**Product**
A remote-control toy chameleon that moves about the floor and shoots out its tongue to catch loose baits. The set is the toy, a hand remote and four baits.

**Who and why**
- Children from three up, bought as a gift in toy shops.
- The catch sells it. As it goes, the legs should move, the eyes roll and the tail wag; for the shot, the head should open. It also lights up and makes sounds.

**Volume and cost**
- 200,000 sets a year.
- Aim: 9 euros ex works, without cells.
- We are a toy moulder with hand assembly lines. We have no two-colour presses, and our lines can't set anything by feel.

**Targets**
- Toy, tongue in: at most 300 long, 110 wide, 160 mm high.
- Remote: at most 80 mm across and 35 mm thick.
- Whole set with cells: at most 650 g.
- Takes a bait off the floor at least 70 mm ahead of the nose, out and back within 1 s.
- Keeps all four baits on board until the child empties it.
- Steers both ways and covers a metre in 7 s.
- Obeys the remote from any side at 3 m.
- Bears a hand leaning on its head with 110 N.

**Power**
- 6 V, 7.2 W rated, 0.7 h of play.
- AA cells in the toy (14.5 × 50.5 mm at most), AAA in the remote (10.5 × 44.5 mm at most).

**Use and rules**
- Hard indoor floors, dry rooms.
- Children will hold whatever moves, and lift the toy by it.
- EN 71-1 and EN 62115. Cells only reachable with a tool; nothing dangerous to swallow may come loose.

The designer's answer:

### What the catch asks for

The bait lies on the floor 70 mm ahead of the nose, and the tongue must bring it inside the head. That means a long stroke from a short body. Everything else is light work: the toy weighs about 5 N, and a bait under 2 g. The hard loads come from the child, who holds a moving wheel or leans on the head.

The baits are steel discs, 24 mm across and 2 mm high, pressed from 0.4 mm sheet, and a magnet picks them up. A gripper or a sticky tip would need a second drive or regular cleaning.

### A tongue that folds

The tongue leaves the head at 16° down. A rigid tongue on a rack is simplest, but with a 147 mm stroke and its drive at the same root, it would run 147 mm back from there when drawn in. On that slope it ends 100 mm above the floor, outside a back whose highest knob is at 95.5 mm.

A scissor lattice folds instead. Links of 32 mm between end pins make cells that open from 5.4 to 26.4 mm, so seven cells fold to 38 mm and stroke 7 × 21 = 147 mm. The tip then reaches 81 mm ahead of the nose. Six cells would reach about 55 mm; eight would run into the floor.

A crank of 10.5 mm radius drives the first crossing through a slider. It sends the tongue out and back with the motor turning one way, so one transistor and one home switch do the job. A rack would need a reversing bridge and a switch at each end. The slider's two eyes, 51 mm apart, ride on a 2.5 mm steel rod.

The lattice multiplies play by seven too. The steel rivets are therefore tight in the lower acetal links and run with 0.06 mm in the upper and half links. Skids under and over the links carry them to the mouth.

A wall 50 mm ahead of the crank strips the bait off as the magnet goes on to 28 mm. The bait drops into the jaw, whose black lining holds all four. There is no bin door: the child tips the toy over.

### Wheels that move the legs

Real walking would put the toy's weight on four driven legs and make steering costly. Two hidden wheels and a trailing caster steer by speed difference. Each wheel has a pin at 3.8 mm radius that runs in a slot in the front leg, whose pivot is 21.9 mm from the axle: asin(3.8 / 21.9) = 10° each way. A lever and fork swing the rear leg against it. The feet stay 1.8 mm off the floor, and no leg needs a motor.

The four cells, 92 g, lie 54.5 mm behind the wheel axle to balance the head.

### One gearbox, five times

Wheels, tongue, eyes and tail need five drives. The cost aim rules out five bought gearmotors of different kinds, so one gearbox serves all: a million a year from one set of moulds. A 130 motor of 12,500 rpm drives a crown stage and three spur stages of 10 to 30 teeth, 81 to 1. Free speed is 154 rpm; stall torque is 2.7 mN·m × 81 × 0.6 = 0.13 N·m.

- **Wheels:** rolling takes 0.25 N × 13.5 mm = 3 mN·m each and the legs an estimated 10, against 33 mN·m at 115 rpm.
- **Tongue:** sliding the magnet off a bait takes about 0.02 N. Times 7 and 10.5 mm, that is 1.5 mN·m. Lifting a head of an estimated 1 N by about 4 mm over the slider's 21 mm adds some 2 mN·m.
- **Eyes and tail:** estimated below 10 mN·m.

A child will hold any of these. A slip clutch on the last gear clicks over at 15 N × 4.3 mm × 1.32 (greased teeth of 45°) = 0.085 N·m, below stall. The output tooth then carries 11.3 N, or 11.3 / (3 × 0.5 × 0.25) = 30 MPa in acetal. The clutch cap is pressed on until it meets the hub, which fixes the spring's length with nothing to set by feel.

Shafts are 2 mm steel in plain moulded bores, greased. At these loads ball bearings would only add cost.

### A head that takes a hand

The head turns on the stems of two hub caps, and a sloping slot in the tongue's slider lifts it by 5.8°, so it needs no motor. That slot and the eye shaft must not carry a leaning hand. The crest stands on four stepped ribs, 28 N each if shared evenly, and the load goes on to the hub caps and, with the head shut, through four more ribs to the jaw's rim, which they clear by 0.1 mm until pressed.

### Shells and their moulds

The trunk splits level through the leg pivots, so belly and top each form half of every leg bearing, which needs no side core. Shells are white ABS, about 1.8 mm thick. Crest, back cover and the remote's window are translucent polycarbonate, as they pass light. Without two-colour presses, the tyres are separate TPE rings stretched onto acetal wheels, and the eye rings are glued in.

Gears, links and cranks are moulded acetal, for low friction. Shafts are cut from steel wire and knurled where something is pressed on. Battery contacts are stamped and nickel plated, springs coiled, and the remote's key mat is pressed silicone with carbon pills.

### Infrared, power and leads

Infrared costs less than a radio link but needs a clear view. One receiver sits under the crest and one under the back cover, each beside its coloured lamps. Full load is 7.2 W / 6 V = 1.2 A; 0.7 h takes 0.84 Ah, about what AA alkaline cells give at that rate.

Leads from the head pass through a notch in the neck with slack. Plugs that fit the same socket share a pin-out, so swapped leads do no harm. Motors, speaker, switches, magnet, screws and rivets are bought.

### Keeping small things in

The magnet, 4 × 2 mm, lies in a cup under an ultrasonically welded plug. It is ferrite of 0.4 T, with about 1.4 kG at its pole, so its flux index is 1.4² × 12.6 = 25 kG²mm²; EN 71-1 counts a loose magnet as dangerous from 50. Neodymium of 1.2 T would grip a bait with 0.7 N, but have nine times that index, about 225. Ferrite grips with a ninth of the force, 0.08 N, on a bait of 0.017 N. Both battery doors hook in and close with a captive M2 screw in a brass insert, so only a screwdriver opens them.

### Building and opening it

Each gearbox is closed and run on its own. Caster, contacts, wheel drives and legs go into the belly, then the main board, tail drive, jaw and finished tongue unit. The trunk top closes it. The head halves and hub caps follow, then the leads are plugged in through the open back. The back cover's screws are reached through the empty battery bay, and the tail comes off with one screw before the trunk is opened.

### Check against the brief

- **Toy size:** met, 272 × 100 × 140 mm against 300 × 110 × 160; the eyes set the width.
- **Remote size:** met, 72.5 mm over the window, 29 mm thick, against 80 and 35.
- **Mass:** not shown yet; 580 g is an estimate against 650 g, to be summed from the pieces.
- **Reach:** met, 81 mm against 70. **Pick-up:** to be tested. The tip is laid out 5 mm above the floor and relies on play and weight to sag onto the bait, as the ferrite magnet is too weak to lift one across the gap; whether the joints' play gives the 3 mm down to a bait must be worked out. Sideways it holds a bait with about 0.02 N, while the turn at full reach and the slope ask for 0.009 + 0.005 = 0.014 N; a small ski helps it ride up onto one that it meets early.
- **Shot:** met by calculation, 0.75 s at 80 rpm against 1 s.
- **Four baits:** there is room for their 8 mm stack in 19 mm of depth; keeping them in on the move and emptying are to be tested.
- **Speed and steering:** met by calculation at 6 V, 6.2 s a metre at 115 rpm against 7 s; at the estimated load of 13 mN·m a wheel, cells that sag below some 4.5 V miss it, so their voltage in play must be measured.
- **Remote at 3 m:** to be tested.
- **Lights and sounds:** laid out, to be tested.
- **110 N on the head:** to be tested; with the head open, the slider carries part of it, so it and its rod must first be worked out for that.
- **6 V and cell sizes:** met, 4 × 1.5 V, with 14.7 mm for each AA and 10.7 mm for each AAA cell, and springs that take up the length. **7.2 W and 0.7 h:** to be tested.
- **Held or lifted by wheel, leg, eye, head or tail:** to be tested. **By the tongue:** not met, as a tug of an estimated 15 N breaks it.
- **EN 71-1, EN 62115:** the magnet, which a 15 N tug can tear off, meets EN 71-1 by calculation, with a flux index of 25 against 50 kG²mm²; the baits, as small parts, need a warning for under-threes; all else is to be tested.
- **Volume:** the processes suit 200,000 sets a year and nothing needs setting by feel; cavities and line time are still to be worked out.
- **Cost:** not costed; to be priced against the 9 euros before release. The shared gearbox, infrared link, one-way crank and motorless legs and head serve it.

Two weak spots remain. At full reach the crank is on dead centre, so the clutch can't yield, and a tug of an estimated 15 N on the tip overloads the root links; what tears off takes the magnet with it, for a child to swallow. That is why the magnet is weak ferrite, at the price of a less certain pick-up; the tongue itself still breaks, so its drive needs a part that yields there, which isn't in the model yet. And near the ends of a leg's swing the wheel's pin gains leverage, so the clutch limits the force on a held leg less well there; pin and slot must be worked out for it.

design.py (build123d, millimetres) builds the pieces and their assembly, and ends with product, the parts list, where each made piece names the folder of its shop programs. Its other words: bodies: what moves as one, the first standing still; joins: how the copies of a body hold; joints: a tree, each at 0 in the pose drawn; flexible: thin and springy; stops: copies that meet at the end of a range; loops: pins that close a linkage; couples: gears, screws, belts and cables; followers: pushed along until they touch; rolls: how it runs on the floor; cables: drawn only; order: each copy with the way it comes from, and how far; show: about six seconds of the product at work; along: threaded on before the wire is fixed; beside: lies by the product; bends: pressed aside as the other moves; yearly: how many are made in a year; spec: the ratings, loads, sizes and flows of such a product; drives: what moves each axis; tools: tool points with their payload; tolerances: datums, sizes and fits that matter, by piece. Part 1 of 4:

FILE: design.py
"""Robo Chameleon: an infrared toy with a magnetic scissor tongue, its remote and four baits."""

import functools
import math
from bisect import bisect
from itertools import accumulate

from build123d import *


SUB, KEEP = Mode.SUBTRACT, Mode.INTERSECT
WALL = 1.8
DRAFT = 0.6
COVE, THIN_COVE, FOOT = 0.9, 0.7, 0.6  # radii in the mouldings' inside corners: between full walls, between thin ones, and at the roots of ribs and bosses

# Tapping screws of 2 mm
PILOT, CLEAR, BOSS, WELL, WELL_WALL = 1.6, 2.3, 4.2, 4.3, 1.1
SEAT = 1.5  # plastic under a screw's head
PIN, RUNS, GRIPS, GRIPS_PLAIN = 2, 2.06, 1.97, 1.94  # steel pins and shafts; a running bore; one pressed on a knurl, and on a plain shaft
SHORT_PIN_L = 8

# Axes, as (x, z); x runs from the nose to the tail
HUB = (0, 40)
HEAD_UP, HEAD_LIFT = 5, 5.8  # the head stands so far above its rest, and rises so far in all
EYE = (-39.5, 71.5)  # with the head at rest
AXLE = (22, 13.5)
SEAM_Z = 26
FRONT_LEG, REAR_LEG = (40, SEAM_Z), (98, SEAM_Z)
ROOT = (-2, 60)  # on the tongue's axis, over its crank
TONGUE_DIP = 16
CASTER_X, TAIL_X = 118.3, 126.5

# Sculpted bodies. A row is: its station, the section's two ends, half its width, its widest line, and how full it is toward each end
HEAD_ROWS = [  # along z, ends in x
    (30, -77, 0, 38, -22, 2.6, 4), (38, -83, 2, 39, -20, 2.6, 4), (46, -86, 5, 39.6, -18, 2.6, 4), (60, -87.5, 11, 40, -14, 2.55, 4.5), (74, -85.5, 19, 39.5, -9, 2.4, 5),
    (87, -80.5, 24.5, 37, -6, 2.25, 5), (99, -72, 27.5, 32, -4, 2.15, 4.6), (107, -63, 28.8, 25.5, -2, 2.1, 4), (111.5, -56.5, 29.2, 20, 0, 2.1, 3.4), (115, -50.5, 29.3, 13.5, 1, 2.1, 2.8)]
HEAD_TOP = 114
CREST_ROWS = [  # along z, ends in x
    (110.9, -49.5, 27, 12.4, 1, 2.1, 2.8), (114, -47.5, 26.9, 12, 1, 2.1, 2.8), (123.5, -35, 26.2, 10.3, 3, 2.1, 2.6), (132, -21.5, 23.8, 7.8, 6, 2, 2.4), (137, -8.5, 19.8, 5.2, 8, 2, 2.2),
    (139.2, 1.5, 15.5, 2.8, 9, 2, 2), (139.8, 6.5, 11.5, 1, 9, 2, 2)]
TRUNK_ROWS = [  # along x, ends in z
    (-16, 23, 66, 29, 40, 3, 3), (0, 18, 69, 30, 40, 3.4, 3), (9, 14.5, 70.5, 30.6, 38, 3.8, 2.8), (18, 11, 72, 32.7, 34, 4.2, 2.6), (28, 9.2, 74.5, 36, 29, 5, 2.5), (43, 9, 83, 38.5, 26, 5.5, 2.55),
    (68, 9, 87.5, 39.8, 26, 5.5, 2.7), (94, 9, 84, 38.6, 26, 5.5, 2.6), (110, 9.2, 75.5, 34.5, 26, 5.5, 2.5), (120, 9.8, 65.5, 28, 26, 5, 2.4), (128, 12, 52.5, 18.8, 26, 4, 2.3), (132, 17, 40, 10, 26, 3, 2.2),
    (133.4, 23, 30, 3, 26, 2.4, 2.2)]
JAW_RIM = -1.5
JAW_ROWS = [  # along the tongue from its root, ends square to it
    (10, -34, 0, 30, JAW_RIM, 2.8, 2), (22, -35, 0, 30.4, JAW_RIM, 2.8, 2), (37, -36, 0, 34.6, JAW_RIM, 2.7, 2), (52, -34.5, 0, 33.8, JAW_RIM, 2.6, 2), (66, -27.5, 0, 27.6, JAW_RIM, 2.5, 2),
    (75, -18.5, 0, 19, JAW_RIM, 2.3, 2), (79.5, -9.5, 0, 10, JAW_RIM, 2.1, 2), (80.7, -3.8, 0, 3, JAW_RIM, 2, 2)]

# Head, in its rest
LIP = [(-92, 49.8), (-79, 41), (-58, 35.2), (-33, 36.6), (-4, 48.4)]  # its lower edge: two arcs
NECK_ARCH = (31, 45, 77.5)  # the opening in its back: half width, widest line, top
NOSTRIL = (-77, 58)
HEAD_SCREWS = [(-77, 70), (-57, 98), (20, 101)]  # from the far side
HEAD_RESTS = [(62, 27.4), (67, 24)]  # ribs that the shut head stands on the jaw's rim with: along the tongue, and their tips from the middle
REST_T, REST_H, REST_GAP = 1, 6, 0.1
BRIM = (-15, 11, 13.8, 1.2)  # the crest's brim: from, to, half width, thickness
CREST_RESTS = [(-40, 5, 7), (23, 6, 4.5)]  # ribs under the crest's two ends, which take a hand on it: x, their tips from the middle, and their depth under it
CREST_REST_T, CREST_STEP = 1.2, 3.5  # their thickness, and the step in them that it stands in
SPEAKER_AT, SPEAKER_Y = (-0.3, 73.5), 33
EYE_R, EYE_WALL, EYE_SKIRT = 22.4, 1.5, 2
EYE_Y = 27.5  # the dome's centre
EYE_GAP = 0.55  # between the dome and its ring
CRADLE_X, CRADLE_HALF, CRADLE_GRIP = 25, 14.5, 6  # the wall that holds the eye gearbox close behind the eyes
RING_LEAN, RING_TOE = 13, 10  # the ring faces up and forward by so much
RING_OUT = 5  # its seat, from the dome's centre
RING_D, RING_T, RING_TICKS = 50.5, 1.4, 60
PUPIL_OFF, PUPIL_D = 22, 16  # the flat that takes the pupil: degrees from the axis, and across
HUB_D, HUB_STEM = 34.8, 10
HUB_KEY, HUB_KEY_Y = 5, 36.5  # the belly's square spigot that carries and keys each cap: across, end
EAR_ROOT = ((-3, 49.5), 9.2)  # centre, radius
HUB_IN, HUB_SCREW_Y, HUB_OUT = 33.3, 40, 45
CHEEK_Y, EAR_Y = 30.5, 31.2

# Trunk
SEAM = [(6, HUB[1]), (34, SEAM_Z)]  # it slopes between these, and is level before and behind
NECK_X = 8  # the top's front edge
NECK_NOTCH = (13.5, 1, 16)  # for the head's leads: back, from, to
WAVE = [(20, 84), (38, 60), (53, 76.5), (70.5, 58), (90, 77.5), (105, 59), (124, 79)]  # the back cover's edge
WAVE_R = 7
KNOBS = [(68.5, 95.5, 24, 8.5, 14), (41, 89, 14.5, 7, 16), (90, 91.5, 22, 10.5, 14), (106, 82.5, 13.5, 13.5, 19)]  # peak x and z, length before and behind it, height
KNOB_HALF, KNOB_BLEND = 7.2, 3
COVER_SCREW, COVER_SEAT = (73, 24.1), 61  # a driver reaches it between the cell springs
TRUNK_SCREW, TRUNK_SEAT = (116, 22.5), 40
JAW_SCREW, JAW_SEAT = (-2, 8), 25.2
TRAY_SCREW, TRAY_SEAT = (7.6, 19), 52
TAIL_WINDOW = (12.6, 48.6)  # half width, top
BACK_LIGHT_X, BACK_LIGHT_Z = 70.5, 77.5
SWITCH_AT = (41.3, 12)  # x, and the height of its face

# Wheels and caster
TYRE_D, RIM_D, TYRE_BORE, WHEEL_W, TREADS = 27, 21, 20.4, 7.6, 40  # the tyre is stretched on
WHEEL_Y, WHEEL_WELL = 31, 14.7
WHEEL_THROW, WHEEL_PEG = 3.8, 2.6
WHEEL_RIB, WHEEL_TAB = (29, 30.3), 30.75  # its faces at floor level, and the seat of its screw
ROLLER_D, ROLLER_W, TRAIL = 10, 4, 6
CASTER_WELL, CASTER_ROOF, CASTER_TOP = 10.3, 16, 26
CASTER_PIN_L, CASTER_HEAD, CASTER_BORE = 15.5, (3.6, 0.8), 2.1  # the caster swivels on a greased steel pin: shank, head across and high, bore

# Legs: x toward the long toe and y up from the pivot, z outward from the rim
LEG_Y, LEG_WALL = 39.8, 1.5
THIGH, ANKLE = ((0.8, 0.6), 15.5), ((12.5, -15.5), 7.4)  # centre, radius
THIGH_T, TOE_T, TOE_BLEND = 9.4, 8.6, 3
LONG_TOE, SHORT_TOE = ((13, -14.6), (26.5, -16.4), 6.4), ((6, -15.6), (-8.5, -17), 5.4)  # from, to, radius; both stay 1.8 off the floor through the swing
LEG_TILT = 7  # the long toe stands so far below the middle of its swing
LEG_SWING = 10  # each way
STUB, STUB_KEY, LEG_TUBE = 6.6, 4.6, (34.8, 45)
LEVER_Y, LEVER_T, LEVER_HUB, LEVER_HEAD = 31.5, 3, 4.7, 5
LEVER_L = (REAR_LEG[0] - FRONT_LEG[0]) / 2

# Tail
TAIL_T = 10  # half its thickness
TAIL_OUTLINE = [(126, 27), (140, 28.6), (155, 32.8), (173, 43), (183.5, 62), (181, 83), (166, 96), (148, 98), (131, 90), (123, 73), (126.5, 58), (131.3, 51.5), (132.6, 48.6), (130.5, 46.8), (126, 46.4)]
COIL = (150.5, 68)
COIL_GROOVE = [(215, 27, 3.6), (270, 22, 4.4), (360, 19, 4.2), (450, 16, 3.6), (540, 13.8, 3.4), (630, 11.4, 3.2), (720, 9.4, 3), (810, 7.6, 2.8), (900, 5.7, 2.5), (990, 3.8, 2), (1070, 2.2, 1.1)]  # angle, radius, half width
COIL_DEPTH, COIL_DISH, COIL_DISH_R = 2.2, 1.6, 17
TAIL_ROOT_X = 131
TAIL_PEGS = [(145, 37), (172, 70), (137, 82)]
TAIL_ARM_Z, TAIL_REACH, TAIL_THROW, TAIL_PEG = (29, 32), 14, 4.4, 3
TAIL_SWING = 18.3  # each way
TAIL_STEM, TAIL_STEM_TOP, TAIL_PLAY, TAIL_HUB = 5, 48, 0.25, 8.4  # the tail is used as a handle, so the trunk's top holds the stem's upper end
TANG_Z, TANG_W, TANG_END, TANG_SCREW = (32, 43.5), 4.2, 143.5, 137.5  # the tail is screwed on it from below, and comes off before the trunk is opened

# The gearbox of every drive: output on the Z axis, motor toward +X
MODULE, PINION, WHEEL, SHIFT, BACKLASH = 0.5, 10, 30, 0.3, 0.06
RATIO = WHEEL / PINION
CENTRES = MODULE * (PINION + WHEEL) / 2 + 0.02
BOX_T, BOX_ROOM, BOX_HALF, BOX_NOSE, BOX_END = 9, 7.65, 11.35, 9.6, 49.1
BOX_BOSS_D, BOX_BOSS_L, BOX_PAD = 5, 3.5, 0.35
WAIST, BOX_EAR, BOX_LUG, LUG_T = (19.2, 8), (50.9, 9.5), (51.7, 0), 2
MOTOR_X, PINION_X, PINION_L = 22.6, 16.6, 4
CROWN_Z, SECOND_Z, THIRD_Z, OUTPUT_Z = -4.7, 1.85, 4, 6.1
GEAR_W, OUTPUT_W, STEP_GEAR_H, LONG_GEAR_H = 1.8, 3, 4.1, 5.7
HOOD, DOME = (9.3, 9.8, 11), (5.2, 14.2, 15.4)  # on the lid, over the output gear and over the clutch: radius, ceiling, top
THRUST_R, THRUST_END = (1.5, 2.7), 1.1  # the boss under the second gear, which takes a pull on the output shaft: its radii, and where it ends short of the crown wheel
BOX_COVE = 0.5  # in their inside corners, clear of the lifted gear and the clutch's cap
SHAFT_L, EYE_SHAFT_L, GEAR_PIN_L, GEAR_PIN_Z = 32.4, 72, 20, -8.1
# The slip clutch. A spring presses the loose output gear onto ratchet teeth of 45 degrees on a hub. With 15 N on their crests at a radius of 4.3, greased, it clicks over
# either way at 0.085 N m: a held wheel, leg, eye, tail or tongue neither stalls its motor (0.13 N m) nor loads a tooth beyond 32 MPa.
RATCHET_R, RATCHET_TEETH, RATCHET_H, CLUTCH_FLANGE = (3.7, 4.9), 12, 0.6, 1
SLEEVE_D, SLEEVE_TOP, JOURNAL_D = 3.9, 10.6, 4
CLUTCH_SPRING_D, CLUTCH_WIRE, CLUTCH_FIT, CLUTCH_FREE, CLUTCH_SEAT = 6.8, 0.7, 4.5, 6.7, 8.6
WHEEL_BOX_Y, WHEEL_BOX_LEAN = WHEEL_RIB[0] - BOX_T, 33
TONGUE_BOX_Y, EYE_BOX_RISE, TAIL_BOX_Z = -1.5, 24, 48

# Tongue: X along it from the root, Z square to it
CELLS, ARM = 7, 16  # an arm is half a link
LINK_W, LINK_EYE, LINK_T, LINK_GAP = 3.8, 4.5, 2, 0.04
MIDDLE_W, MIDDLE_EYE = 4.4, 4.9  # a whole link is widest at its crossing, where a pull bends it most
GRIP = 4.1  # of the rivets, which leaves an upper link 0.07 of end play
PITCH = 24  # of the cells, as drawn
# Play adds up along a folded lattice. So the rivets are tight in the lower links and run close in the upper ones, and the fixed pin
# lies so far back that the magnet still passes the stripper with every hole at its upper limit.
RIVET_GRIP, PIVOT_X = 1.96, -10
THROW, MID_PITCH = 10.5, 15.9
CRANK_Z, CRANK_PEG, CRANK_Y = -20.2, 4, (14.3, 18.8)
MAGNET_D, MAGNET_T, TIP_D, TIP_BOTTOM, TIP_CAP_T = 4, 2, 5.7, -6.3, 0.9  # a ferrite magnet: 0.08 N on a bait of 0.017 N
CUP_BORE, TIP_EDGE, WELD_BITE = MAGNET_D + 0.1, 0.3, 0.3  # the cap is a plug, so much wider than the bore: the shear joint of its weld
NOSE_L, NOSE_R, NOSE_TURN = 4.2, 1.8, 143  # a ski ahead of the magnet, which points forward when the tongue is out and rides up onto a bait
FLOOR, FLOOR_T, LEDGE, TRAY_HALF = -6.6, 1.6, 51, 23.2
STRIPPER_X, STRIPPER_HALF, STRIPPER_FOOT = 50, 11, -11.5  # the wall that stops the bait while the magnet goes on
PALATE_Z, PALATE_BACK = (-4.9, -3.5), 55.5  # the roof of the bait bin, from the stripper to the mouth
PALATE_EDGE = [(60, 27.8), (65, 24.8), (70, 20.8), (74, 15), (76.5, 7)]
BIN_EDGE = [(28.5, 29), (37, 31.5), (50, 31), (PALATE_BACK, 29.9)]  # where the tray's floor roofs the bin
SKID_Y, SKID_PLAY = (5.7, 6.9), 0.08  # ribs under and over the links
SLIDER_Y, SLIDER_Z = (19.2, 21.7), (3.6, 6.6)  # its plate, and its arm over the lattice
SLIDER_HALF, SLIDER_EYE_L, SLIDER_EYE_D = 28, 5, 4.6  # an eye at each end runs on a greased steel rod
ROD_D, ROD_Y, ROD_Z, ROD_X, ROD_L = 2.5, 17.6, -5.7, -36.5, 86
DRIVE_GRIP = 7.2  # of the rivet through the first crossing and the slider's arm
COVER_Z, COVER_T, COVER_END = 6.8, 1.5, 68
TRAY_POSTS, TRAY_POST_Z = [(LEDGE, 21.5), (LEDGE, -21.5)], 0
COVER_POST, KEEL_POST, KEEL_Z = (1, -21), (23, 0), -12.2
HOME_SIZE, HOME_Y, HOME_TRAVEL, HOME_PRESSED = (8, 7, 4), 5.5, 3.5, 2.9  # the slider holds the home switch closed over the last 2.1, which is 37 degrees of crank each way
JAW_BACK, GUIDE_BACK = 16, 30
MOUTH = (20, 12)  # the notch in the jaw: half width, depth

# Battery bays for IEC R6 (AA, 14.5 x 50.5 at most) and R03 (AAA, 10.5 x 44.5)
AA = dict(count=4, pitch=14.7, long=50.3, d=14.3, nub=5.1, screw=14.5, hooks=17, floor=WALL)
AAA = dict(count=2, pitch=10.7, long=44.3, d=10.3, nub=3.7, screw=0, hooks=11, floor=WALL)
BAY_AT = (76.5, 9)  # x of its middle, and its mouth
BAY_WALL, DOOR_T, CONTACT_T, DIMPLE, SPRING_FIT, SPRING_D, SPRING_WIRE = 1.4, 1.5, 0.4, 1, 3.6, 3.6, 0.4
DOOR_CUP = (6.6, 2.1)  # the well for the door's screw: across, depth
DOOR_SCREW_L, DOOR_WAIST, RETAINER = 8, (1.5, 5.3), (3.3, 0.5)  # a captive M2 screw: a washer (across, thick) that grips its waist (across, long) keeps it in the door
INSERT_D, INSERT_L, INSERT_Z = 3, 4, 6.9  # the M2 brass insert that it goes into

# Boards
BOARD_T = 1.6
MAIN_OUTLINE = [(66, -20.3), (76.8, -20.3), (76.8, -26.5), (105, -26.5), (105, 26.5), (76.8, 26.5), (76.8, 20.3), (66, 20.3)]
MAIN_Z, MAIN_HOLES, MAIN_RESTS = 31, [(69.2, 0), (100.5, -9)], [(95, 19.5), (83.5, -19.5)]
PLUGS = {"battery": (99.9, 23), "left wheel": (70.2, -16.9), "right wheel": (70.2, 16.9), "tongue": (80, -23), "tail": (87.5, -23), "eyes": (80, 23),
         "back light": (97.4, -23), "head light": (89.8, 23), "home": (76.6, -16.8), "speaker": (76.6, 16.4)}
LIGHT_SIZE, LIGHT_HOLES, LIGHT_PLUG = (26, 23), [(-10, 0), (10, 0)], (-2.6, 0)
EH, PH, ZH, PICO = (2.5, 6), (2, 6), (1.5, 4.5), (1.25, 4.2)  # JST EH, PH and ZH and Molex PicoBlade plugs: pitch, and the socket's height
WIRE_D, FINE_D = 1, 0.8  # 26 and 30 AWG
REMOTE_BOARD_D, REMOTE_BOARD_Z = 58, 15.4

# Remote: its window toward +Y
REMOTE_D = 70
REMOTE_SEAM, REMOTE_H, REMOTE_FOOT = 12, 27.5, 29
REMOTE_SCREWS = [(-17, 18.5), (17, 18.5), (0, -24.5)]
PAD_AT, PAD_D, BUTTONS, BUTTON_D = (0, 1), 28, [(-19, -13.5), (19, -13.5)], 11
PAD_KEYS = [(PAD_AT[0] + x, PAD_AT[1] + y) for x, y in ((0, 9.5), (9.5, 0), (0, -9.5), (-9.5, 0))]
MAT_T, KEY_H, KEY_TRAVEL, FLANGE_T, BUTTON_SKIRT = 0.8, 3.4, 0.8, 1, 1.6
PILL_D, PILL_T = 3, 0.5
PAD_PIVOT, PAD_SINK = 1.3, 0.65  # the pad sinks onto its pivot and rocks there, so opposite keys never close together
WINDOW = (16, 6, 31, 37.5)  # wide, high, from, to
REMOTE_AT, REMOTE_TURN = (-54, -126), -52

BAIT_D, BAIT_H, BAIT_T = 24, 2, 0.4
BAITS = [(-153, 22), (-133, -17), (-130, -64), (-154, -58)]


# ---------------------------------------------------------------- shapes that the pieces are built from

SIDE = Plane(origin=(0, 0, 0), x_dir=(1, 0, 0), z_dir=(0, -1, 0))  # drawn in (x, z), raised toward -y
HEAD_POSE = Pos(HUB[0], 0, HUB[1]) * Rot(0, HEAD_UP, 0) * Pos(-HUB[0], 0, -HUB[1])
TONGUE = Pos(ROOT[0], 0, ROOT[1]) * Rot(0, -TONGUE_DIP, 0) * Rot(0, 0, 180)
FROM_WORLD = TONGUE.inverse()


def tan(degrees):
    return math.tan(math.radians(degrees))


def turned(point, degrees, about=(0, 0)):
    """A point of a plane, turned anticlockwise."""
    c, s = math.cos(math.radians(degrees)), math.sin(math.radians(degrees))
    u, v = point[0] - about[0], point[1] - about[1]
    return about[0] + c * u - s * v, about[1] + s * u + c * v


def heading(a, b):
    return math.degrees(math.atan2(b[1] - a[1], b[0] - a[0]))


def spot(place, *point):
    """Where a point of a placed piece lies."""
    return tuple((place * Pos(*point)).position)


def way(place, *direction):
    return tuple(Vector(spot(place, *direction)) - place.position)


def lines(*points):
    return [Edge.make_line(a, b) for a, b in zip(points, points[1:])]


def rod(d, a, b, far_d=None):
    """A cylinder, or a cone, from a to b."""
    a, b = Vector(a), Vector(b)
    plane = Plane(origin=a, z_dir=b - a)
    return Solid.make_cone(d / 2, far_d / 2, (b - a).length, plane) if far_d else Solid.make_cylinder(d / 2, (b - a).length, plane)


def peg(d, at, z0, z1, far_d=None):
    return rod(d, (*at, z0), (*at, z1), far_d)


def post(d, at, tip, root):
    """A boss or a hole along Z with draft: d at its tip, wider toward its root."""
    return peg(d, at, tip, root, d + 2 * abs(root - tip) * tan(DRAFT))


def pilot(at, tip, mouth):
    """The drafted hole that a tapping screw cuts its thread in."""
    return post(PILOT - 0.1, at, tip, mouth)


def deep_pilot(at, tip, mouth):
    """The same where it also cores out a long boss: it has its size at the mouth, where the screw sits."""
    return peg(PILOT + 0.04, at, mouth, tip, PILOT + 0.04 - 2 * abs(mouth - tip) * tan(DRAFT))


def box(x0, x1, y0, y1, z0, z1):
    return Solid.make_box(abs(x1 - x0), abs(y1 - y0), abs(z1 - z0), Plane((min(x0, x1), min(y0, y1), min(z0, z1))))


def slab(outline, z0, z1):
    """A face, or a polygon of points, raised straight from z0 to z1."""
    face = outline if isinstance(outline, Face) else Face(Wire.make_polygon(outline))
    return Solid.extrude(Pos(0, 0, z0) * face, (0, 0, z1 - z0))


def inset(points, by):
    """A polygon with its sides moved inward."""
    hand = math.copysign(1, sum(a[0] * b[1] - b[0] * a[1] for a, b in zip(points, [*points[1:], points[0]])))
    out = []
    for a, p, b in zip([points[-1], *points], points, [*points[1:], points[0]]):
        m, n = (Vector(*turned((0, hand), heading(*side))) for side in ((a, p), (p, b)))
        out.append(Vector(*p) + (m + n) * (by / (1 + m.dot(n))))
    return [(p.X, p.Y) for p in out]


def tapered(points, z0, z1, draft=DRAFT):
    """A polygon at z0, raised to z1 with its sides leaning in (out, if the draft is negative)."""
    foot, top = [(*p, z0) for p in points], [(*p, z1) for p in inset(points, abs(z1 - z0) * tan(draft))]
    sides = [(foot[k - 1], foot[k], top[k], top[k - 1]) for k in range(len(points))]
    return Solid(Shell([Face(Wire.make_polygon(corners)) for corners in (foot, top, *sides)]))


def rib(x0, x1, y0, y1, z0, z1, draft=DRAFT):
    return tapered([(x0, y0), (x1, y0), (x1, y1), (x0, y1)], z0, z1, draft)


def belt(a, ra, b, rb):
    """The outline round two circles."""
    along, spread = heading(a, b), math.degrees(math.acos((ra - rb) / math.dist(a, b)))
    on = lambda c, r, t: turned((c[0] + r, c[1]), along + t, c)
    return Face(Wire([Edge.make_three_point_arc(on(a, ra, spread), on(a, ra, 180), on(a, ra, -spread)), Edge.make_line(on(a, ra, -spread), on(b, rb, -spread)),
                      Edge.make_three_point_arc(on(b, rb, -spread), on(b, rb, 0), on(b, rb, spread)), Edge.make_line(on(b, rb, spread), on(a, ra, spread))]))


def edges_at(solid, z):
    return solid.edges().filter_by(lambda edge: all(abs((edge @ t).Z - z) < 1e-3 for t in (0, 0.4, 1)))


def pad(a, ra, b, rb, z0, z1, edge=0.0, draft=DRAFT):
    """That outline raised from z0 to z1, with draft and a rounded top edge."""
    less = abs(z1 - z0) * tan(draft)
    solid = Solid.make_loft([(Pos(0, 0, z0) * belt(a, ra, b, rb)).outer_wire(), (Pos(0, 0, z1) * belt(a, ra - less, b, rb - less)).outer_wire()], ruled=True)
    return solid.fillet(edge, edges_at(solid, z1)) if edge else solid


def tub(solid, mouth, radius):
    """A room or a block with every edge rounded but those round its mouth, which lies at that height."""
    rim = edges_at(solid, mouth)
    return solid.fillet(radius, [edge for edge in solid.edges() if edge not in rim])


def capped(solid, z, radius):
    """A solid with the edges round its end at that height rounded."""
    return solid.fillet(radius, edges_at(solid, z))


def footed(solid, floor, radius=FOOT):
    """Ribs or bosses that stand on a level floor, with a fillet round their root."""
    ground = box(-300, 300, -300, 300, floor, floor + math.copysign(60, floor - solid.center().Z))
    body = solid.fuse(ground).solid()
    return body.fillet(radius, [edge for edge in edges_at(body, floor) if edge.length < 600]) - ground


def hollow(room, features, radius=FOOT, where=lambda at: True):
    """A shell's room less bosses, ribs or walls, with a fillet where they stand on the shell; where picks those corners by their middles."""
    rest = room.cut(*features).solid()
    return rest.fillet(radius, [edge for edge in new_edges(room, *features, combined=rest) if where(edge @ 0.5)])


def rounded(points, radius, corners=None):
    """A polygon with its corners, or those listed, rounded."""
    face = Face(Wire.make_polygon(points))
    return face.fillet_2d(radius, [v for v in face.vertices() if corners is None or any(math.dist((v.X, v.Y), c) < 0.01 for c in corners)])


def spun(*profile):
    """A profile of (r, z) points turned about Z; a point in a list of its own is the middle of an arc."""
    points, edges, k = [*profile, profile[0]], [], 0
    at = lambda p: (p[0], 0, p[1])
    while k < len(profile):
        arc = isinstance(points[k + 1], list)
        edges.append(Edge.make_three_point_arc(at(points[k]), at(points[k + 1][0]), at(points[k + 2])) if arc else Edge.make_line(at(points[k]), at(points[k + 1])))
        k += 1 + arc
    return Solid.revolve(Face(Wire(edges)), 360, Axis.Z)


def ball(r, at):
    return Pos(*at) * Rot(20, 30, 0) * Solid.make_sphere(r)


def both(shape):
    """A shape and its mirror image across y = 0."""
    return [shape, shape.mirror(Plane.XZ)]


def pair(at):
    return [(at[0], -at[1]), (at[0], at[1])]


def screw_well(at, seat, mouth):
    """The bore that a screw's head goes down, and the hole through the seat beyond it."""
    toward = math.copysign(1, seat - mouth)
    return [post(WELL, at, seat - toward * SEAT, mouth), peg(CLEAR, at, seat - toward * 2 * SEAT, seat + toward * 0.5)]


def faired(rows, count=400):
    """Many rows, on curves that pass through the given ones and never overshoot them."""
    steps = [math.hypot(b[0] - a[0], max(abs(v - u) for u, v in zip(a[1:4], b[1:4]))) for a, b in zip(rows, rows[1:])]
    rates = [[(v - u) / h for u, v in zip(a, b)] for a, b, h in zip(rows, rows[1:], steps)]
    slopes = [rates[0], *([2 * p * q / (p + q) if p * q > 0 else 0 for p, q in zip(a, b)] for a, b in zip(rates, rates[1:])), rates[-1]]
    starts, out = [0, *accumulate(steps)], []
    for i in range(count):
        s = i * starts[-1] / (count - 1)
        k = min(bisect(starts, s), len(steps)) - 1
        t, h = (s - starts[k]) / steps[k], steps[k]
        out.append([(1 + 2 * t) * (1 - t) ** 2 * a + t * (1 - t) ** 2 * h * p + t * t * (3 - 2 * t) * b + t * t * (t - 1) * h * q for a, b, p, q in zip(rows[k], rows[k + 1], slopes[k], slopes[k + 1])])
    return out


def stations(rows, wall, shut, count):
    """The rows of the surface that lies one wall inside, at even steps; shut: the last row closes the body."""
    fine = faired(rows)
    if wall:
        inner = []
        for r in fine:
            near = [(q, math.sqrt(wall**2 - (q[0] - r[0]) ** 2)) for q in fine if abs(q[0] - r[0]) < wall]
            inner.append([r[0], max(q[1] + d for q, d in near), min(q[2] - d for q, d in near), min(q[3] - d for q, d in near), *r[4:]])
        fine = [r for r in inner if not shut or r[0] < fine[-1][0] - wall and r[3] > 1 and r[4] - r[1] > 1]
    run = [0, *accumulate(math.hypot(b[0] - a[0], max(abs(v - u) for u, v in zip(a[1:4], b[1:4]))) for a, b in zip(fine, fine[1:]))]
    return [fine[min(bisect(run, run[-1] * k / (count - 1)), len(fine)) - 1] for k in range(count)]


def quadrant(long, half, n, count, lean_across=0.0, lean_along=0.0):
    """Points (along, across) of a quarter section, from its widest line to its end; the leans are its draft."""
    fine = []
    for k in range(201):
        s, c = math.sin(k * math.pi / 400) ** (2 / n), abs(math.cos(k * math.pi / 400)) ** (2 / n) * (k < 200)
        fine.append(Vector((long - min(lean_along * half, long / 2) * c) * s, (half - min(lean_across * long, half / 2) * s) * c))
    run = [0, *accumulate((b - a).length for a, b in zip(fine, fine[1:]))]
    spots = [(bisect(run, s := run[-1] * k / count) - 1, s) for k in range(1, count)]
    return [fine[0], *(fine[i] + (fine[i + 1] - fine[i]) * ((s - run[i]) / (run[i + 1] - run[i])) for i, s in spots), fine[-1]]


def closed(points):
    """A smooth curve through evenly spaced points, shut by a line."""
    return Wire([Edge.make_spline(points, parameters=list(range(len(points)))), Edge.make_line(points[-1], points[0])])


def trough(rows, side, wall, count):
    """A loft along X of the sections' upper (side 1) or lower (-1) halves. It runs on past the widest line, to be trimmed at the parting."""
    wires, rows = [], stations(rows, wall, True, count)
    for k, (x, z0, z1, half, mid, n0, n1) in enumerate(rows):
        a, b = rows[max(k - 1, 0)], rows[min(k + 1, count - 1)]
        lean = 0.035 * min(math.hypot(1, (b[3] - a[3]) / (b[0] - a[0])), 4)
        points = quadrant(z1 - mid if side > 0 else mid - z0, half, n1 if side > 0 else n0, 9, lean_across=lean)
        step = points[0] - points[1]
        points = [Vector(x, p.Y, mid + side * p.X) for p in [points[0] + step * (1 + wall / 8), *points]]
        wires.append(closed(points + [Vector(p.X, -p.Y, p.Z) for p in points[-2::-1]]))
    return Solid.make_loft(wires)


@functools.cache
def trunk_body(side, wall=0.0):
    return trough(TRUNK_ROWS, side, wall, 22 if side < 0 else 24)


@functools.cache
def jaw_body(wall=0.0):
    return trough(JAW_ROWS, -1, wall, 16)


@functools.cache
def head_body(wall=0.0):
    """The head's -y half, lofted along Z. It runs on past y = 0, to be trimmed there."""
    wires = []
    for z, x0, x1, half, mid, n0, n1 in stations(HEAD_ROWS, wall, False, 16):
        front = [Vector(mid - p.X, -p.Y, z) for p in quadrant(mid - x0, half, n0, 12, lean_along=0.04)]
        back = [Vector(mid + p.X, -p.Y, z) for p in quadrant(x1 - mid, half, n1, 7, lean_along=0.04)]
        points = [*front[:0:-1], *back]
        wires.append(closed([points[0] + Vector(-0.1, 5 + wall / 2), *points, points[-1] + Vector(0.1, 5 + wall / 2)]))
    return Solid.make_loft(wires)


def oval(z, x0, x1, half, mid, n0, n1, front_steps=10, back_steps=6):
    front = [Vector(mid - p.X, p.Y, z) for p in quadrant(mid - x0, half, n0, front_steps)]
    back = [Vector(mid + p.X, p.Y, z) for p in quadrant(x1 - mid, half, n1, back_steps)]
    points = back[::-1] + front[1:]
    points += [Vector(p.X, -p.Y, z) for p in points[-2:0:-1]]
    return Wire([Edge.make_spline(points, periodic=True, parameters=list(range(len(points) + 1)))])


@functools.cache
def crest_body(wall=0.0):
    foot = (CREST_ROWS[0][0] - 3, *(2 * a - b for a, b in zip(CREST_ROWS[0][1:], CREST_ROWS[1][1:])))
    return Solid.make_loft([oval(*r) for r in stations([foot, *CREST_ROWS], wall, True, 14)])


def knob(x, z, before, behind, high, wall=0.0):
    """One of the teardrop knobs along the spine."""
    rows = []
    for degrees in (88, 76, 64, 52, 40, 28, 17, 7):
        s, c = math.sin(math.radians(degrees)), math.cos(math.radians(degrees))
        rows.append((z - high - wall / 2 + (high - wall / 2) * c, x - (before - wall) * s, x + (behind - wall) * s, (KNOB_HALF - wall) * s, x, 2, 2))
    return Solid.make_loft([oval(*r, 6, 4) for r in rows])


def gear_face(teeth, shift):
    """An involute gear of 20 degrees with a tooth on +X; a wheel's roots are fully rounded."""
    pitch = MODULE * teeth / 2
    base, tip, root = pitch * math.cos(math.radians(20)), pitch + MODULE * (1 + shift), pitch - MODULE * (1.25 - shift)
    involute = lambda r: math.tan(a := math.acos(min(base / r, 1))) - a
    half = lambda r: math.degrees((MODULE * (math.pi / 2 + 2 * shift * tan(20)) - BACKLASH) / (2 * pitch) + involute(pitch) - involute(r))
    low, step, edges = max(base, root), 360 / teeth, []
    for k in range(teeth):
        at = lambda r, side, n=k: turned((r, 0), n * step + side * half(r))
        edges += [Edge.make_three_point_arc(at(low, -1), at((low + tip) / 2, -1), at(tip, -1)), *lines(at(tip, -1), at(tip, 1)), Edge.make_three_point_arc(at(tip, 1), at((low + tip) / 2, 1), at(low, 1))]
        if teeth == WHEEL:
            edges.append(Edge.make_three_point_arc(at(low, 1), turned((root, 0), (k + 0.5) * step), at(low, -1, k + 1)))
        else:
            edges += lines(at(low, 1), at(root, 1), at(root, -1, k + 1), at(low, -1, k + 1))
    return Face(Wire(edges))


# ---------------------------------------------------------------- the gearbox, five times the same

MOTOR_D, MOTOR_FLATS, MOTOR_L, MOTOR_CAP, MOTOR_BOSS, MOTOR_TAB_X = 20.1, 15.1, 25, 5, 6.1, 6.6  # the 130 can
BOX_MOUNTS = [(WAIST[0], -WAIST[1]), (BOX_EAR[0], BOX_EAR[1]), (BOX_EAR[0], -BOX_EAR[1])]
BOX_SCREWS = [WAIST, BOX_LUG]
BOX_PEGS = BOX_MOUNTS[:2]


def gearbox_rooms(side):
    """What is hollowed from the split face of the case (side -1) or lid (1)."""
    rear = MOTOR_X + MOTOR_L
    over = [pad((0, 0), 8.2, (CENTRES, 0), 3.7, BOX_ROOM - 1.5, HOOD[1], BOX_COVE), capped(post(2 * DOME[0] - 2.4, (0, 0), DOME[1], BOX_ROOM), DOME[1], BOX_COVE)] if side > 0 else []
    return [pad((0, 0), 8.35, (CENTRES, 0), 8.95, 0, side * BOX_ROOM, THIN_COVE), *over, tub(rib(15, MOTOR_X - 1.4, -4, 4, 0, side * BOX_ROOM), 0, THIN_COVE),
            tub(rib(MOTOR_X - 0.15, rear + 0.2, -MOTOR_D / 2 - 0.1, MOTOR_D / 2 + 0.1, 0, side * (MOTOR_FLATS / 2 + 0.05)), 0, THIN_COVE),
            rod(MOTOR_BOSS + 0.1, (20, 0, 0), (rear + 1.8, 0, 0)), *(rib(rear - 1, BOX_END + 0.3, y - 0.65, y + 0.65, 0, side * 1.4, 3) for y in (-MOTOR_TAB_X, MOTOR_TAB_X))]


def gearbox_half(side):
    with BuildPart() as half:
        add(pad((0, 0), BOX_NOSE, (CENTRES + 3, 0), BOX_NOSE + 0.9, 0, side * BOX_T))
        add(rib(15.5, BOX_END, -BOX_HALF, BOX_HALF, 0, side * BOX_T))
        add([pad((BOX_END - 0.5, y - math.copysign(0.3, y)), 1.8, (x, y), 2.2, 0, side * BOX_T) for x, y in BOX_MOUNTS[1:]])
        add(slab(rounded([(BOX_END - 1, -4.8), (BOX_LUG[0] + 2.3, -4.8), (BOX_LUG[0] + 2.3, 4.8), (BOX_END - 1, 4.8)], 0.9), 0, side * LUG_T))
        if side < 0:
            add(pad((BOX_END - 0.5, 0), 1.2, BOX_LUG, 2.2, 0, -BOX_T + 2))
        else:
            hood = footed(pad((0, 0), HOOD[0], (CENTRES, 0), 4.8, BOX_T - 0.5, HOOD[2], 1.2), BOX_T) & pad((0, 0), BOX_NOSE, (CENTRES + 3, 0), BOX_NOSE + 0.9, 0, 2 * BOX_T)
            add([hood, footed(capped(post(2 * DOME[0], (0, 0), DOME[2], HOOD[1]), DOME[2], 1.5), HOOD[2])])
        add(gearbox_rooms(side), mode=SUB)
    return half.part


def thrust_boss():
    """A horseshoe round the output shaft, open toward the crown wheel."""
    (inner, outer), top = THRUST_R, SECOND_Z - 0.1
    boss = footed(post(2 * outer, (0, 0), top, -BOX_ROOM), -BOX_ROOM)
    return boss.cut(pad((0, 0), inner, (CENTRES, 0), inner, top, -BOX_T), rib(THRUST_END, CENTRES, -CENTRES, CENTRES, top, -BOX_T))


def make_gearbox_case():
    with BuildPart() as case:
        add(gearbox_half(-1))
        add(post(BOX_BOSS_D - 0.07, (0, 0), -BOX_T - BOX_BOSS_L, -BOX_T + 0.5))  # output bearing
        add([peg(3.1, at, -BOX_T - BOX_PAD, -BOX_T + 0.5) for at in [WAIST, *BOX_MOUNTS]])  # it seats on these
        add(peg(4.4, (CENTRES, 0), -BOX_T + 0.5, CROWN_Z - 0.05))  # under the crown wheel
        add(thrust_boss())
        add([peg(RUNS, (0, 0), 0, -2 * BOX_T), peg(PIN + 0.03, (CENTRES, 0), 0, GEAR_PIN_Z)], mode=SUB)
        add([pilot(at, 0.5, -BOX_T - 1) for at in BOX_MOUNTS + BOX_SCREWS], mode=SUB)
    return case.part


def make_gearbox_lid():
    with BuildPart() as lid:
        add(gearbox_half(1))
        add([peg(PILOT - 0.15, at, 0.5, -1.8, PILOT - 0.3) for at in BOX_PEGS])
        add(footed(post(4.2, (CENTRES, 0), GEAR_PIN_Z + GEAR_PIN_L + 1.2, HOOD[2] - 0.5), HOOD[2]))  # shuts the gear pin in
        add([peg(JOURNAL_D + 0.12, (0, 0), 1, 2 * BOX_T), peg(PIN + 0.04, (CENTRES, 0), 1, GEAR_PIN_Z + GEAR_PIN_L + 0.2)], mode=SUB)  # the clutch cap's journal; the gear pin
        add([pilot(at, 2, BOX_T + 1) for at in BOX_MOUNTS], mode=SUB)
        add([post(WELL - 0.1, WAIST, LUG_T, BOX_T + 1), *(peg(CLEAR, at, -1, LUG_T + 1) for at in BOX_SCREWS)], mode=SUB)
    return lid.part


def make_motor_pinion():
    with BuildPart() as pinion:
        add(slab(gear_face(PINION, SHIFT), 0, PINION_L))
        add(peg(GRIPS_PLAIN, (0, 0), -1, PINION_L + 1), mode=SUB)
    return pinion.part


def make_crown_gear():
    pitch, disc = MODULE * WHEEL / 2, 1.4
    with BuildPart() as gear:
        add(peg(2 * pitch + 2, (0, 0), 0, disc))
        with BuildSketch(Plane.YZ.offset(pitch - 0.2)) as tooth:  # a rack's tooth, thinned for the curve of the ring
            Polygon((-0.53, disc - 0.1), (0.53, disc - 0.1), (0.13, disc + 1.05), (-0.13, disc + 1.05), align=None)
        one = extrude(tooth.sketch, 1.15, mode=Mode.PRIVATE)
        add([Rot(0, 0, k * 360 / WHEEL) * one for k in range(WHEEL)])
        shoulder = SECOND_Z - 0.1 - CROWN_Z  # the next gear runs over it
        add(post(6.5, (0, 0), shoulder, disc - 0.1))
        add(slab(gear_face(PINION, SHIFT), shoulder, THIRD_Z - 0.05 - CROWN_Z))
        add(peg(RUNS, (0, 0), -1, 10), mode=SUB)
    return gear.part


def stepped(high):
    with BuildPart() as gear:
        add(slab(gear_face(WHEEL, -SHIFT), 0, GEAR_W))
        add(slab(gear_face(PINION, SHIFT), GEAR_W, high))
        add(peg(RUNS, (0, 0), -1, 10), mode=SUB)
    return gear.part


def make_step_gear():
    return stepped(STEP_GEAR_H)


def make_long_step_gear():
    """The third gear; its pinion spans the output gear and the clutch's lift."""
    return stepped(LONG_GEAR_H)


def ratchet(more=0.0):
    """The clutch's teeth on the hub's flange; with more, the notches whose flanks lie on them."""
    low, high, flat = CLUTCH_FLANGE - 0.1, CLUTCH_FLANGE + RATCHET_H + more, 0.25 - more
    tooth = Plane.YZ * slab([(-flat - high + low, low), (flat + high - low, low), (flat, high), (-flat, high)], RATCHET_R[0] - more, RATCHET_R[1] + more)
    return [Rot(0, 0, k * 360 / RATCHET_TEETH) * tooth for k in range(RATCHET_TEETH)]


def ratchet_room():
    return [post(2 * RATCHET_R[1] + 0.5, (0, 0), CLUTCH_FLANGE + 0.1, -1), *ratchet(0.1)]


def output_gear_recesses():
    """In its top: the spring's seat, and a ring that sinks the gate."""
    return [peg(CLUTCH_SPRING_D + 0.2, (0, 0), CLUTCH_SEAT - OUTPUT_Z, OUTPUT_W), spun((4.3, OUTPUT_W), (4.4, OUTPUT_W - 0.4), (5.9, OUTPUT_W - 0.4), (6, OUTPUT_W))]


def make_output_gear():
    with BuildPart() as gear:
        add(slab(gear_face(WHEEL, -SHIFT), 0, OUTPUT_W))
        add([*ratchet_room(), peg(SLEEVE_D + 0.12, (0, 0), -1, 10), *output_gear_recesses()], mode=SUB)
    return gear.part


HUB_FLAT = 4.4  # the gate lies on this flat of the flange, where its vestige has 0.7 of room


def make_clutch_hub():
    r, top = SLEEVE_D / 2, SLEEVE_TOP - OUTPUT_Z
    with BuildPart() as hub:
        add(spun((GRIPS / 2, 0.25), (GRIPS / 2 + 0.25, 0), (RATCHET_R[1] + 0.12, 0), (RATCHET_R[1] + 0.12, CLUTCH_FLANGE), (r, CLUTCH_FLANGE), (r, top - 0.3), (r - 0.3, top), (GRIPS / 2, top)))
        add(ratchet())
        add(box(HUB_FLAT, 2 * HUB_FLAT, -HUB_FLAT, HUB_FLAT, -1, top), mode=SUB)
    return hub.part


def make_clutch_cap():
    """It is pressed on until it meets the hub, which sets the spring's length; its journal runs in the lid."""
    seat, top, r = CLUTCH_SEAT + CLUTCH_FIT - SLEEVE_TOP, DOME[2] - SLEEVE_TOP, CLUTCH_SPRING_D / 2
    with BuildPart() as cap:
        add(spun((GRIPS / 2, 0.3), (GRIPS / 2 + 0.3, 0), (r - 1.2, 0), (r - 0.9, 0.3), (r - 0.85, seat), (r + 0.2, seat), (r + 0.2, seat + CLUTCH_FLANGE), (JOURNAL_D / 2, seat + CLUTCH_FLANGE),
                 (JOURNAL_D / 2, top - 0.3), (JOURNAL_D / 2 - 0.3, top), (GRIPS / 2, top)))
    return cap.part


def coil(d, wire, length):
    with BuildPart() as spring:
        add(peg(d, (0, 0), 0, length))
        add(peg(d - 2 * wire, (0, 0), 0, length), mode=SUB)
    return spring.part


def make_clutch_spring():
    return coil(CLUTCH_SPRING_D, CLUTCH_WIRE, CLUTCH_FIT)


def shaft(length, d=PIN):
    with BuildPart() as wire:
        add(peg(d, (0, 0), 0, length))
        chamfer(wire.edges().filter_by(GeomType.CIRCLE), 0.3)
    return wire.part


def make_output_shaft():
    return shaft(SHAFT_L)


def make_pin():
    return shaft(SHORT_PIN_L)


def make_eye_shaft():
    return shaft(EYE_SHAFT_L)


def make_guide_rod():
    return shaft(ROD_L, ROD_D)


def make_caster_pin():
    (head, high), r = CASTER_HEAD, PIN / 2
    with BuildPart() as pin:
        add(spun((0, 0), (r - 0.3, 0), (r, 0.3), (r, CASTER_PIN_L), (head / 2, CASTER_PIN_L), (head / 2, CASTER_PIN_L + high), (0, CASTER_PIN_L + high)))
    return pin.part


# ---------------------------------------------------------------- tongue

LINK_Z = LINK_GAP / 2
PITCH_HOME, PITCH_OUT = MID_PITCH - THROW, MID_PITCH + THROW
SPREAD = math.degrees(math.acos(PITCH / 2 / ARM))  # of a link from the tongue's axis, as drawn
CRANK_ANGLE = math.degrees(math.acos((PITCH - MID_PITCH) / THROW))
TRAY_UNDER = FLOOR - FLOOR_T
RAIL_Y = -TONGUE_BOX_Y - BOX_T  # the face that the tongue's gearbox is screwed to
RAIL_SCREWS = [(-x, CRANK_Z - y) for x, y in BOX_MOUNTS[::2]]

# The eye gearbox's bearing rides in a slot of the slider: where it lies, seen from the first crossing, at home and as drawn
LIFT_HOME = (Vector(spot(FROM_WORLD, EYE[0], 0, EYE[1])) - Vector(PIVOT_X + PITCH_HOME, 0, 0))
LIFT_DRAWN = (Vector(spot(FROM_WORLD * HEAD_POSE, EYE[0], 0, EYE[1])) - Vector(PIVOT_X + PITCH, 0, 0))
LIFT_WAY = (LIFT_DRAWN - LIFT_HOME).normalized()
LIFT_ENDS = [(p.X, p.Z) for p in (LIFT_HOME - LIFT_WAY * 0.6, LIFT_DRAWN + LIFT_WAY * 4.2)]
FIN_BACK = LIFT_ENDS[1][0] - 4.4
SLIDER_BACK, SLIDER_FRONT = PIVOT_X + PITCH_HOME - SLIDER_HALF, PIVOT_X + PITCH_OUT + SLIDER_HALF  # how far its ends come
HOME_X = SLIDER_BACK + HOME_PRESSED - HOME_TRAVEL - 0.2  # the home switch's front face


def link(ends, bore):
    with BuildPart() as bar:
        with BuildSketch():
            if len(ends) > 2:
                Polygon((-ARM, -LINK_W / 2), (0, -MIDDLE_W / 2), (ARM, -LINK_W / 2), (ARM, LINK_W / 2), (0, MIDDLE_W / 2), (-ARM, LINK_W / 2), align=None)
                Circle(MIDDLE_EYE / 2)
            else:
                Rectangle(ARM, LINK_W, align=(Align.MIN, Align.CENTER))
            with Locations([(x, 0) for x in ends]):
                Circle(LINK_EYE / 2)
                Circle(bore / 2, mode=SUB)
        extrude(amount=LINK_T)
    return bar.part


def make_lower_link():
    return link((-ARM, 0, ARM), RIVET_GRIP)


def make_upper_link():
    with BuildPart() as bar:
        add(link((-ARM, 0, ARM), RUNS))
        add([peg(1.4, (side * ARM * 0.75, 0), -1, 0.6) for side in (-1, 1)], mode=SUB)  # tell it from a lower link in the riveting jig
    return bar.part


def make_half_link():
    return link((0, ARM), RUNS)


TIP_DROP = TIP_BOTTOM + LINK_Z + LINK_T  # the cup's rim under its link


def make_tip_link():
    heel, r = TIP_DROP + TIP_CAP_T, TIP_D / 2
    ski = SIDE * slab([(0, heel), (r - 0.1, heel), (r - 0.1 + LINK_T - heel, LINK_T), (0, LINK_T)], -r, r)
    with BuildPart() as tip:
        add(link((0, ARM), RIVET_GRIP))
        add(post(TIP_D, (0, 0), TIP_DROP, LINK_T))
        chamfer(edges_at(tip.part, TIP_DROP), TIP_EDGE)
        add(Rot(0, 0, NOSE_TURN) * (pad((0, 0), r - 0.2, (NOSE_L, 0), NOSE_R, LINK_T, heel) & ski))
        add([peg(CUP_BORE, (0, 0), TIP_DROP, -LINK_GAP), peg(RIVET_GRIP, (0, 0), -1, 3)], mode=SUB)  # the magnet lies under the rivet's head
    return tip.part


def make_tip_cap():
    """Its chamfer centres it in the cup, and the horn sinks it flush with the rim."""
    with BuildPart() as cap:
        add(peg(CUP_BORE + WELD_BITE, (0, 0), 0, TIP_CAP_T))
        chamfer(cap.edges().group_by(Axis.Z)[-1], TIP_EDGE)
    return cap.part


def crank(throw, thick, pin_d, pin_l, hub):
    with BuildPart() as arm:
        add(pad((0, 0), hub, (throw, 0), pin_d / 2 + 0.7, 0, thick))
        add(post(pin_d - 0.06, (throw, 0), thick + pin_l, thick))
        add(peg(GRIPS, (0, 0), -1, thick + 1), mode=SUB)
    return arm.part


def make_tongue_crank():
    with BuildPart() as arm:
        thick = CRANK_Y[1] - CRANK_Y[0]
        add(crank(THROW, thick, CRANK_PEG, SLIDER_Y[1] + 0.4 - CRANK_Y[1], 3.6))
        add([pad((4.2, 0), 1.5, (THROW, 0), 1.2, -0.1, thick - 1.6)], mode=SUB)
    return arm.part


def make_tail_crank():
    return crank(TAIL_THROW, 2.9, TAIL_PEG, 3.8, 3)


def along_rod(d, x0, x1):
    return rod(d, (x0, ROD_Y, ROD_Z), (x1, ROD_Y, ROD_Z))


def drive_rivet_holes(top):
    seat = DRIVE_GRIP - GRIP / 2
    return [peg(RUNS, (0, 0), SLIDER_Z[0], top), post(3.8, (0, 0), seat, top)]

def make_tongue_slider():
    """Its origin is the lattice's first crossing."""
    (y0, y1), (low, high), (start, end), half = SLIDER_Y, SLIDER_Z, LIFT_ENDS, SLIDER_HALF
    yoke, jaw, foot = -PIVOT_X - MID_PITCH, CRANK_PEG / 2 + 0.08, CRANK_Z - THROW - 0.4
    under, over = ROD_Z - SLIDER_EYE_D / 2, ROD_Z + 0.9
    with BuildPart() as slider:
        with BuildSketch(Plane.XZ.offset(-y1)):
            Polygon((yoke - jaw - 2, foot), (yoke + jaw + 1, foot), (yoke + jaw + 4.6, CRANK_Z), (yoke + jaw + 5.4, under - 4), (yoke + jaw + 9, under), (half, under), (half, high + 3),
                    start, end, (FIN_BACK, end[1]), (FIN_BACK, high), (-4.5, high), (-4.5, over + 2.4), (yoke - jaw - 3, over), (-half, over), (-half, under), (yoke - jaw - 4, under - 3), align=None)
            add(belt(start, 6, end, 6))
            add(belt(start, BOX_BOSS_D / 2 + 0.12, end, BOX_BOSS_D / 2 + 0.12), mode=SUB)  # lifts the head
            add(belt((yoke, foot - 3), jaw, (yoke, CRANK_Z + THROW + 0.3), jaw), mode=SUB)  # takes the crank pin
        extrude(amount=y1 - y0)
        for x in (-half, half - SLIDER_EYE_L):
            add([along_rod(SLIDER_EYE_D, x, x + SLIDER_EYE_L), box(x, x + SLIDER_EYE_L, ROD_Y, y0 + 0.5, under, under + SLIDER_EYE_D)])
        add(SIDE * rib(-half, 2.4 - half, FLOOR + 0.5, ROD_Z + 2, -ROD_Y, 1.4 - HOME_Y))  # presses the home switch
        add(SIDE * rib(-4.5, 4.5, low, high, -y0, 3.4))  # arm
        add([along_rod(ROD_D + 0.1, -half - 1, half + 1), *drive_rivet_holes(high + 1)], mode=SUB)
    return slider.part


SLOT_Y = (SLIDER_Y[0] - 0.15, SLIDER_Y[1] + 0.15)
LUG_X = SLIDER_FRONT + 0.5  # the rod's front lug begins here


def tray_foot():
    """A wedge under the floor that stands level on the belly's post, and the pocket in it for the screw's head."""
    (x, y), level = TRAY_SCREW, lambda z: FROM_WORLD * box(-20, 30, 0, 40, z, 90)
    u, v, _ = spot(FROM_WORLD, x, y, TRAY_SEAT + SEAT)
    return rib(u - 4.6, u + 10, v - 3.9, v + 3.9, FLOOR, FLOOR - 8) & level(TRAY_SEAT), rib(u - 3.2, u + 2.6, v - 2.3, v + 2.3, FLOOR + 1, FLOOR - 6) & level(TRAY_SEAT + SEAT)


def rail_holes(reach):
    return [rod(CLEAR, (x, RAIL_Y, z), (x, -reach, z)) for x, z in RAIL_SCREWS]


def flipped(points):
    """Points on the +Y side, followed by their mirror images."""
    return [*points, *((x, -y) for x, y in points[::-1])]


def tray_hollows():
    """What opens downward: under the palate, the root rivet's recess, and the window that lets the rod's front lug have a roof."""
    step = flipped([(STRIPPER_X, STRIPPER_HALF), (PALATE_BACK, STRIPPER_HALF + 7), (PALATE_BACK, 40), (90, 40)])
    return [capped(tapered(step, TRAY_UNDER - 0.01, PALATE_Z[0], 2), PALATE_Z[0], FOOT), post(4, (PIVOT_X, 0), -GRIP / 2 - SEAT, TRAY_UNDER - 1),
            rib(LUG_X - 0.05, LUG_X + 2.25, ROD_Y - ROD_D / 2 - 0.03, ROD_Y + ROD_D / 2 + 0.03, ROD_Z + ROD_D / 2 + 0.03, TRAY_UNDER - 1, -3.5)]


def skids(x0, x1, root, face):
    """A pair of ribs that the links slide along, with a lead-in at each end."""
    ease = math.copysign(1.2, root - face)
    profile = [(x0, root), (x0, face + ease), (x0 + 3, face), (x1 - 3, face), (x1, face + ease), (x1, root)]
    return both(footed((rib(x0 - 1, x1 + 1, *SKID_Y, root, face) & SIDE * slab(profile, -10, 10)).solid(), root))


def make_tongue_tray():
    rear, edge, top, wall = RAIL_SCREWS[1][0] - 3.5, CRANK_Y[0] - 0.4, PALATE_Z[1], 1.3
    (long, wide, _), lug, skid = HOME_SIZE, ROD_D / 2 + wall, -LINK_Z - LINK_T - SKID_PLAY
    side, nose = HOME_Y + wide / 2 + 1.2, [*BIN_EDGE, (PALATE_BACK + 0.4, BIN_EDGE[-1][1]), (PALATE_BACK + 0.4, STRIPPER_HALF)]
    outline = [(rear, RAIL_Y - SEAT), (PIVOT_X - 7, RAIL_Y - SEAT), (PIVOT_X - 3, -14), (PIVOT_X - 3, -TRAY_HALF), (BIN_EDGE[0][0], -TRAY_HALF), *flipped(nose)[::-1],
               (BIN_EDGE[0][0], SLOT_Y[1] + 0.2), (LUG_X, SLOT_Y[1] + 0.2), (LUG_X, edge), (HOME_X, edge), (HOME_X, ROD_Y + lug), (ROD_X, ROD_Y + lug), (ROD_X, side), (HOME_X - long - 3, side), (rear, 0)]
    palate = flipped([(STRIPPER_X - wall, STRIPPER_HALF - 0.5), (PALATE_BACK - wall, STRIPPER_HALF + 6.5), (PALATE_BACK - wall, BIN_EDGE[-1][1]), (PALATE_BACK + 0.4, BIN_EDGE[-1][1]), *PALATE_EDGE])
    foot, pocket = tray_foot()
    on_floor = lambda solid, face, radius=FOOT: footed(solid, face, radius) & slab(outline, -40, 40)
    with BuildPart() as tray:
        add([slab(outline, TRAY_UNDER, FLOOR), slab(palate, FLOOR, top), foot])
        add(on_floor(slab(palate, FLOOR, top), FLOOR))
        add(on_floor(rib(COVER_POST[0], LEDGE - 4.2, -TRAY_HALF, 1.4 - TRAY_HALF, FLOOR, COVER_Z), FLOOR))  # side wall
        add(skids(PIVOT_X + 5, PALATE_EDGE[-1][0], FLOOR, skid))  # they carry the lattice out to the mouth
        add([post(BOSS, COVER_POST, COVER_Z, TRAY_UNDER), *(post(BOSS + 0.6, at, TRAY_POST_Z, TRAY_UNDER) for at in TRAY_POSTS)])
        add([footed(post(6.4, (PIVOT_X, 0), -GRIP / 2, FLOOR), FLOOR), footed(post(BOSS, KEEL_POST, KEEL_Z, TRAY_UNDER), TRAY_UNDER)])
        add(on_floor(rib(rear, RAIL_SCREWS[0][0] + 3.2, RAIL_Y - SEAT, RAIL_Y, TRAY_UNDER, RAIL_SCREWS[0][1] - 2.8), TRAY_UNDER, BOX_COVE))  # carries the gearbox
        add(on_floor(rib(HOME_X, GUIDE_BACK - 3, 11.2, 12.5, TRAY_UNDER, KEEL_Z), TRAY_UNDER))  # stiffens the open side
        add([rib(ROD_X, HOME_X, side - 1, ROD_Y + lug, FLOOR, top), rib(LUG_X, ROD_X + ROD_L + 1.4, ROD_Y - lug, ROD_Y + lug, FLOOR, top)])  # lugs for the rod
        add([*(rib(HOME_X - long, HOME_X, HOME_Y + s * (wide / 2 + 0.05), HOME_Y + s * (wide / 2 + 1.2), FLOOR, FLOOR + 2.6) for s in (-1, 1)),
             rib(HOME_X - long - 1.6, HOME_X - long, HOME_Y - 1, HOME_Y + 1, FLOOR, FLOOR + 2.6)])  # nest for the home switch
        add([*tray_hollows(), pocket, rib(STRIPPER_X - 3, 90, -SKID_Y[0] + 0.02, SKID_Y[0] - 0.02, FLOOR, 0, -DRAFT)], mode=SUB)  # the tip runs in this slot
        add(footed(rib(STRIPPER_X - wall, STRIPPER_X, 0.5 - STRIPPER_HALF, STRIPPER_HALF - 0.5, TRAY_UNDER, STRIPPER_FOOT), TRAY_UNDER) - box(STRIPPER_X, 90, -40, 40, -40, 0))
        add([along_rod(ROD_D - 0.04, ROD_X - 1, HOME_X + 1), box(LUG_X + 2.2, ROD_X + ROD_L + 0.2, ROD_Y - ROD_D / 2 - 0.03, ROD_Y + ROD_D / 2 + 0.03, ROD_Z - ROD_D / 2 - 0.03, top + 0.1)], mode=SUB)
        add([*(post(CLEAR, at, TRAY_UNDER - 1, COVER_Z) for at in TRAY_POSTS), deep_pilot(COVER_POST, FLOOR + 3, COVER_Z + 0.5), pilot(KEEL_POST, FLOOR + 0.5, KEEL_Z - 1)], mode=SUB)
        add([peg(RIVET_GRIP, (PIVOT_X, 0), 0, FLOOR), *rail_holes(SEAT + 1 - RAIL_Y)], mode=SUB)
        x, y, z = spot(FROM_WORLD, *TRAY_SCREW, TRAY_SEAT + SEAT / 2)
        add(peg(CLEAR + 0.4, (x, y), z - 2, z + 2), mode=SUB)
    return tray.part
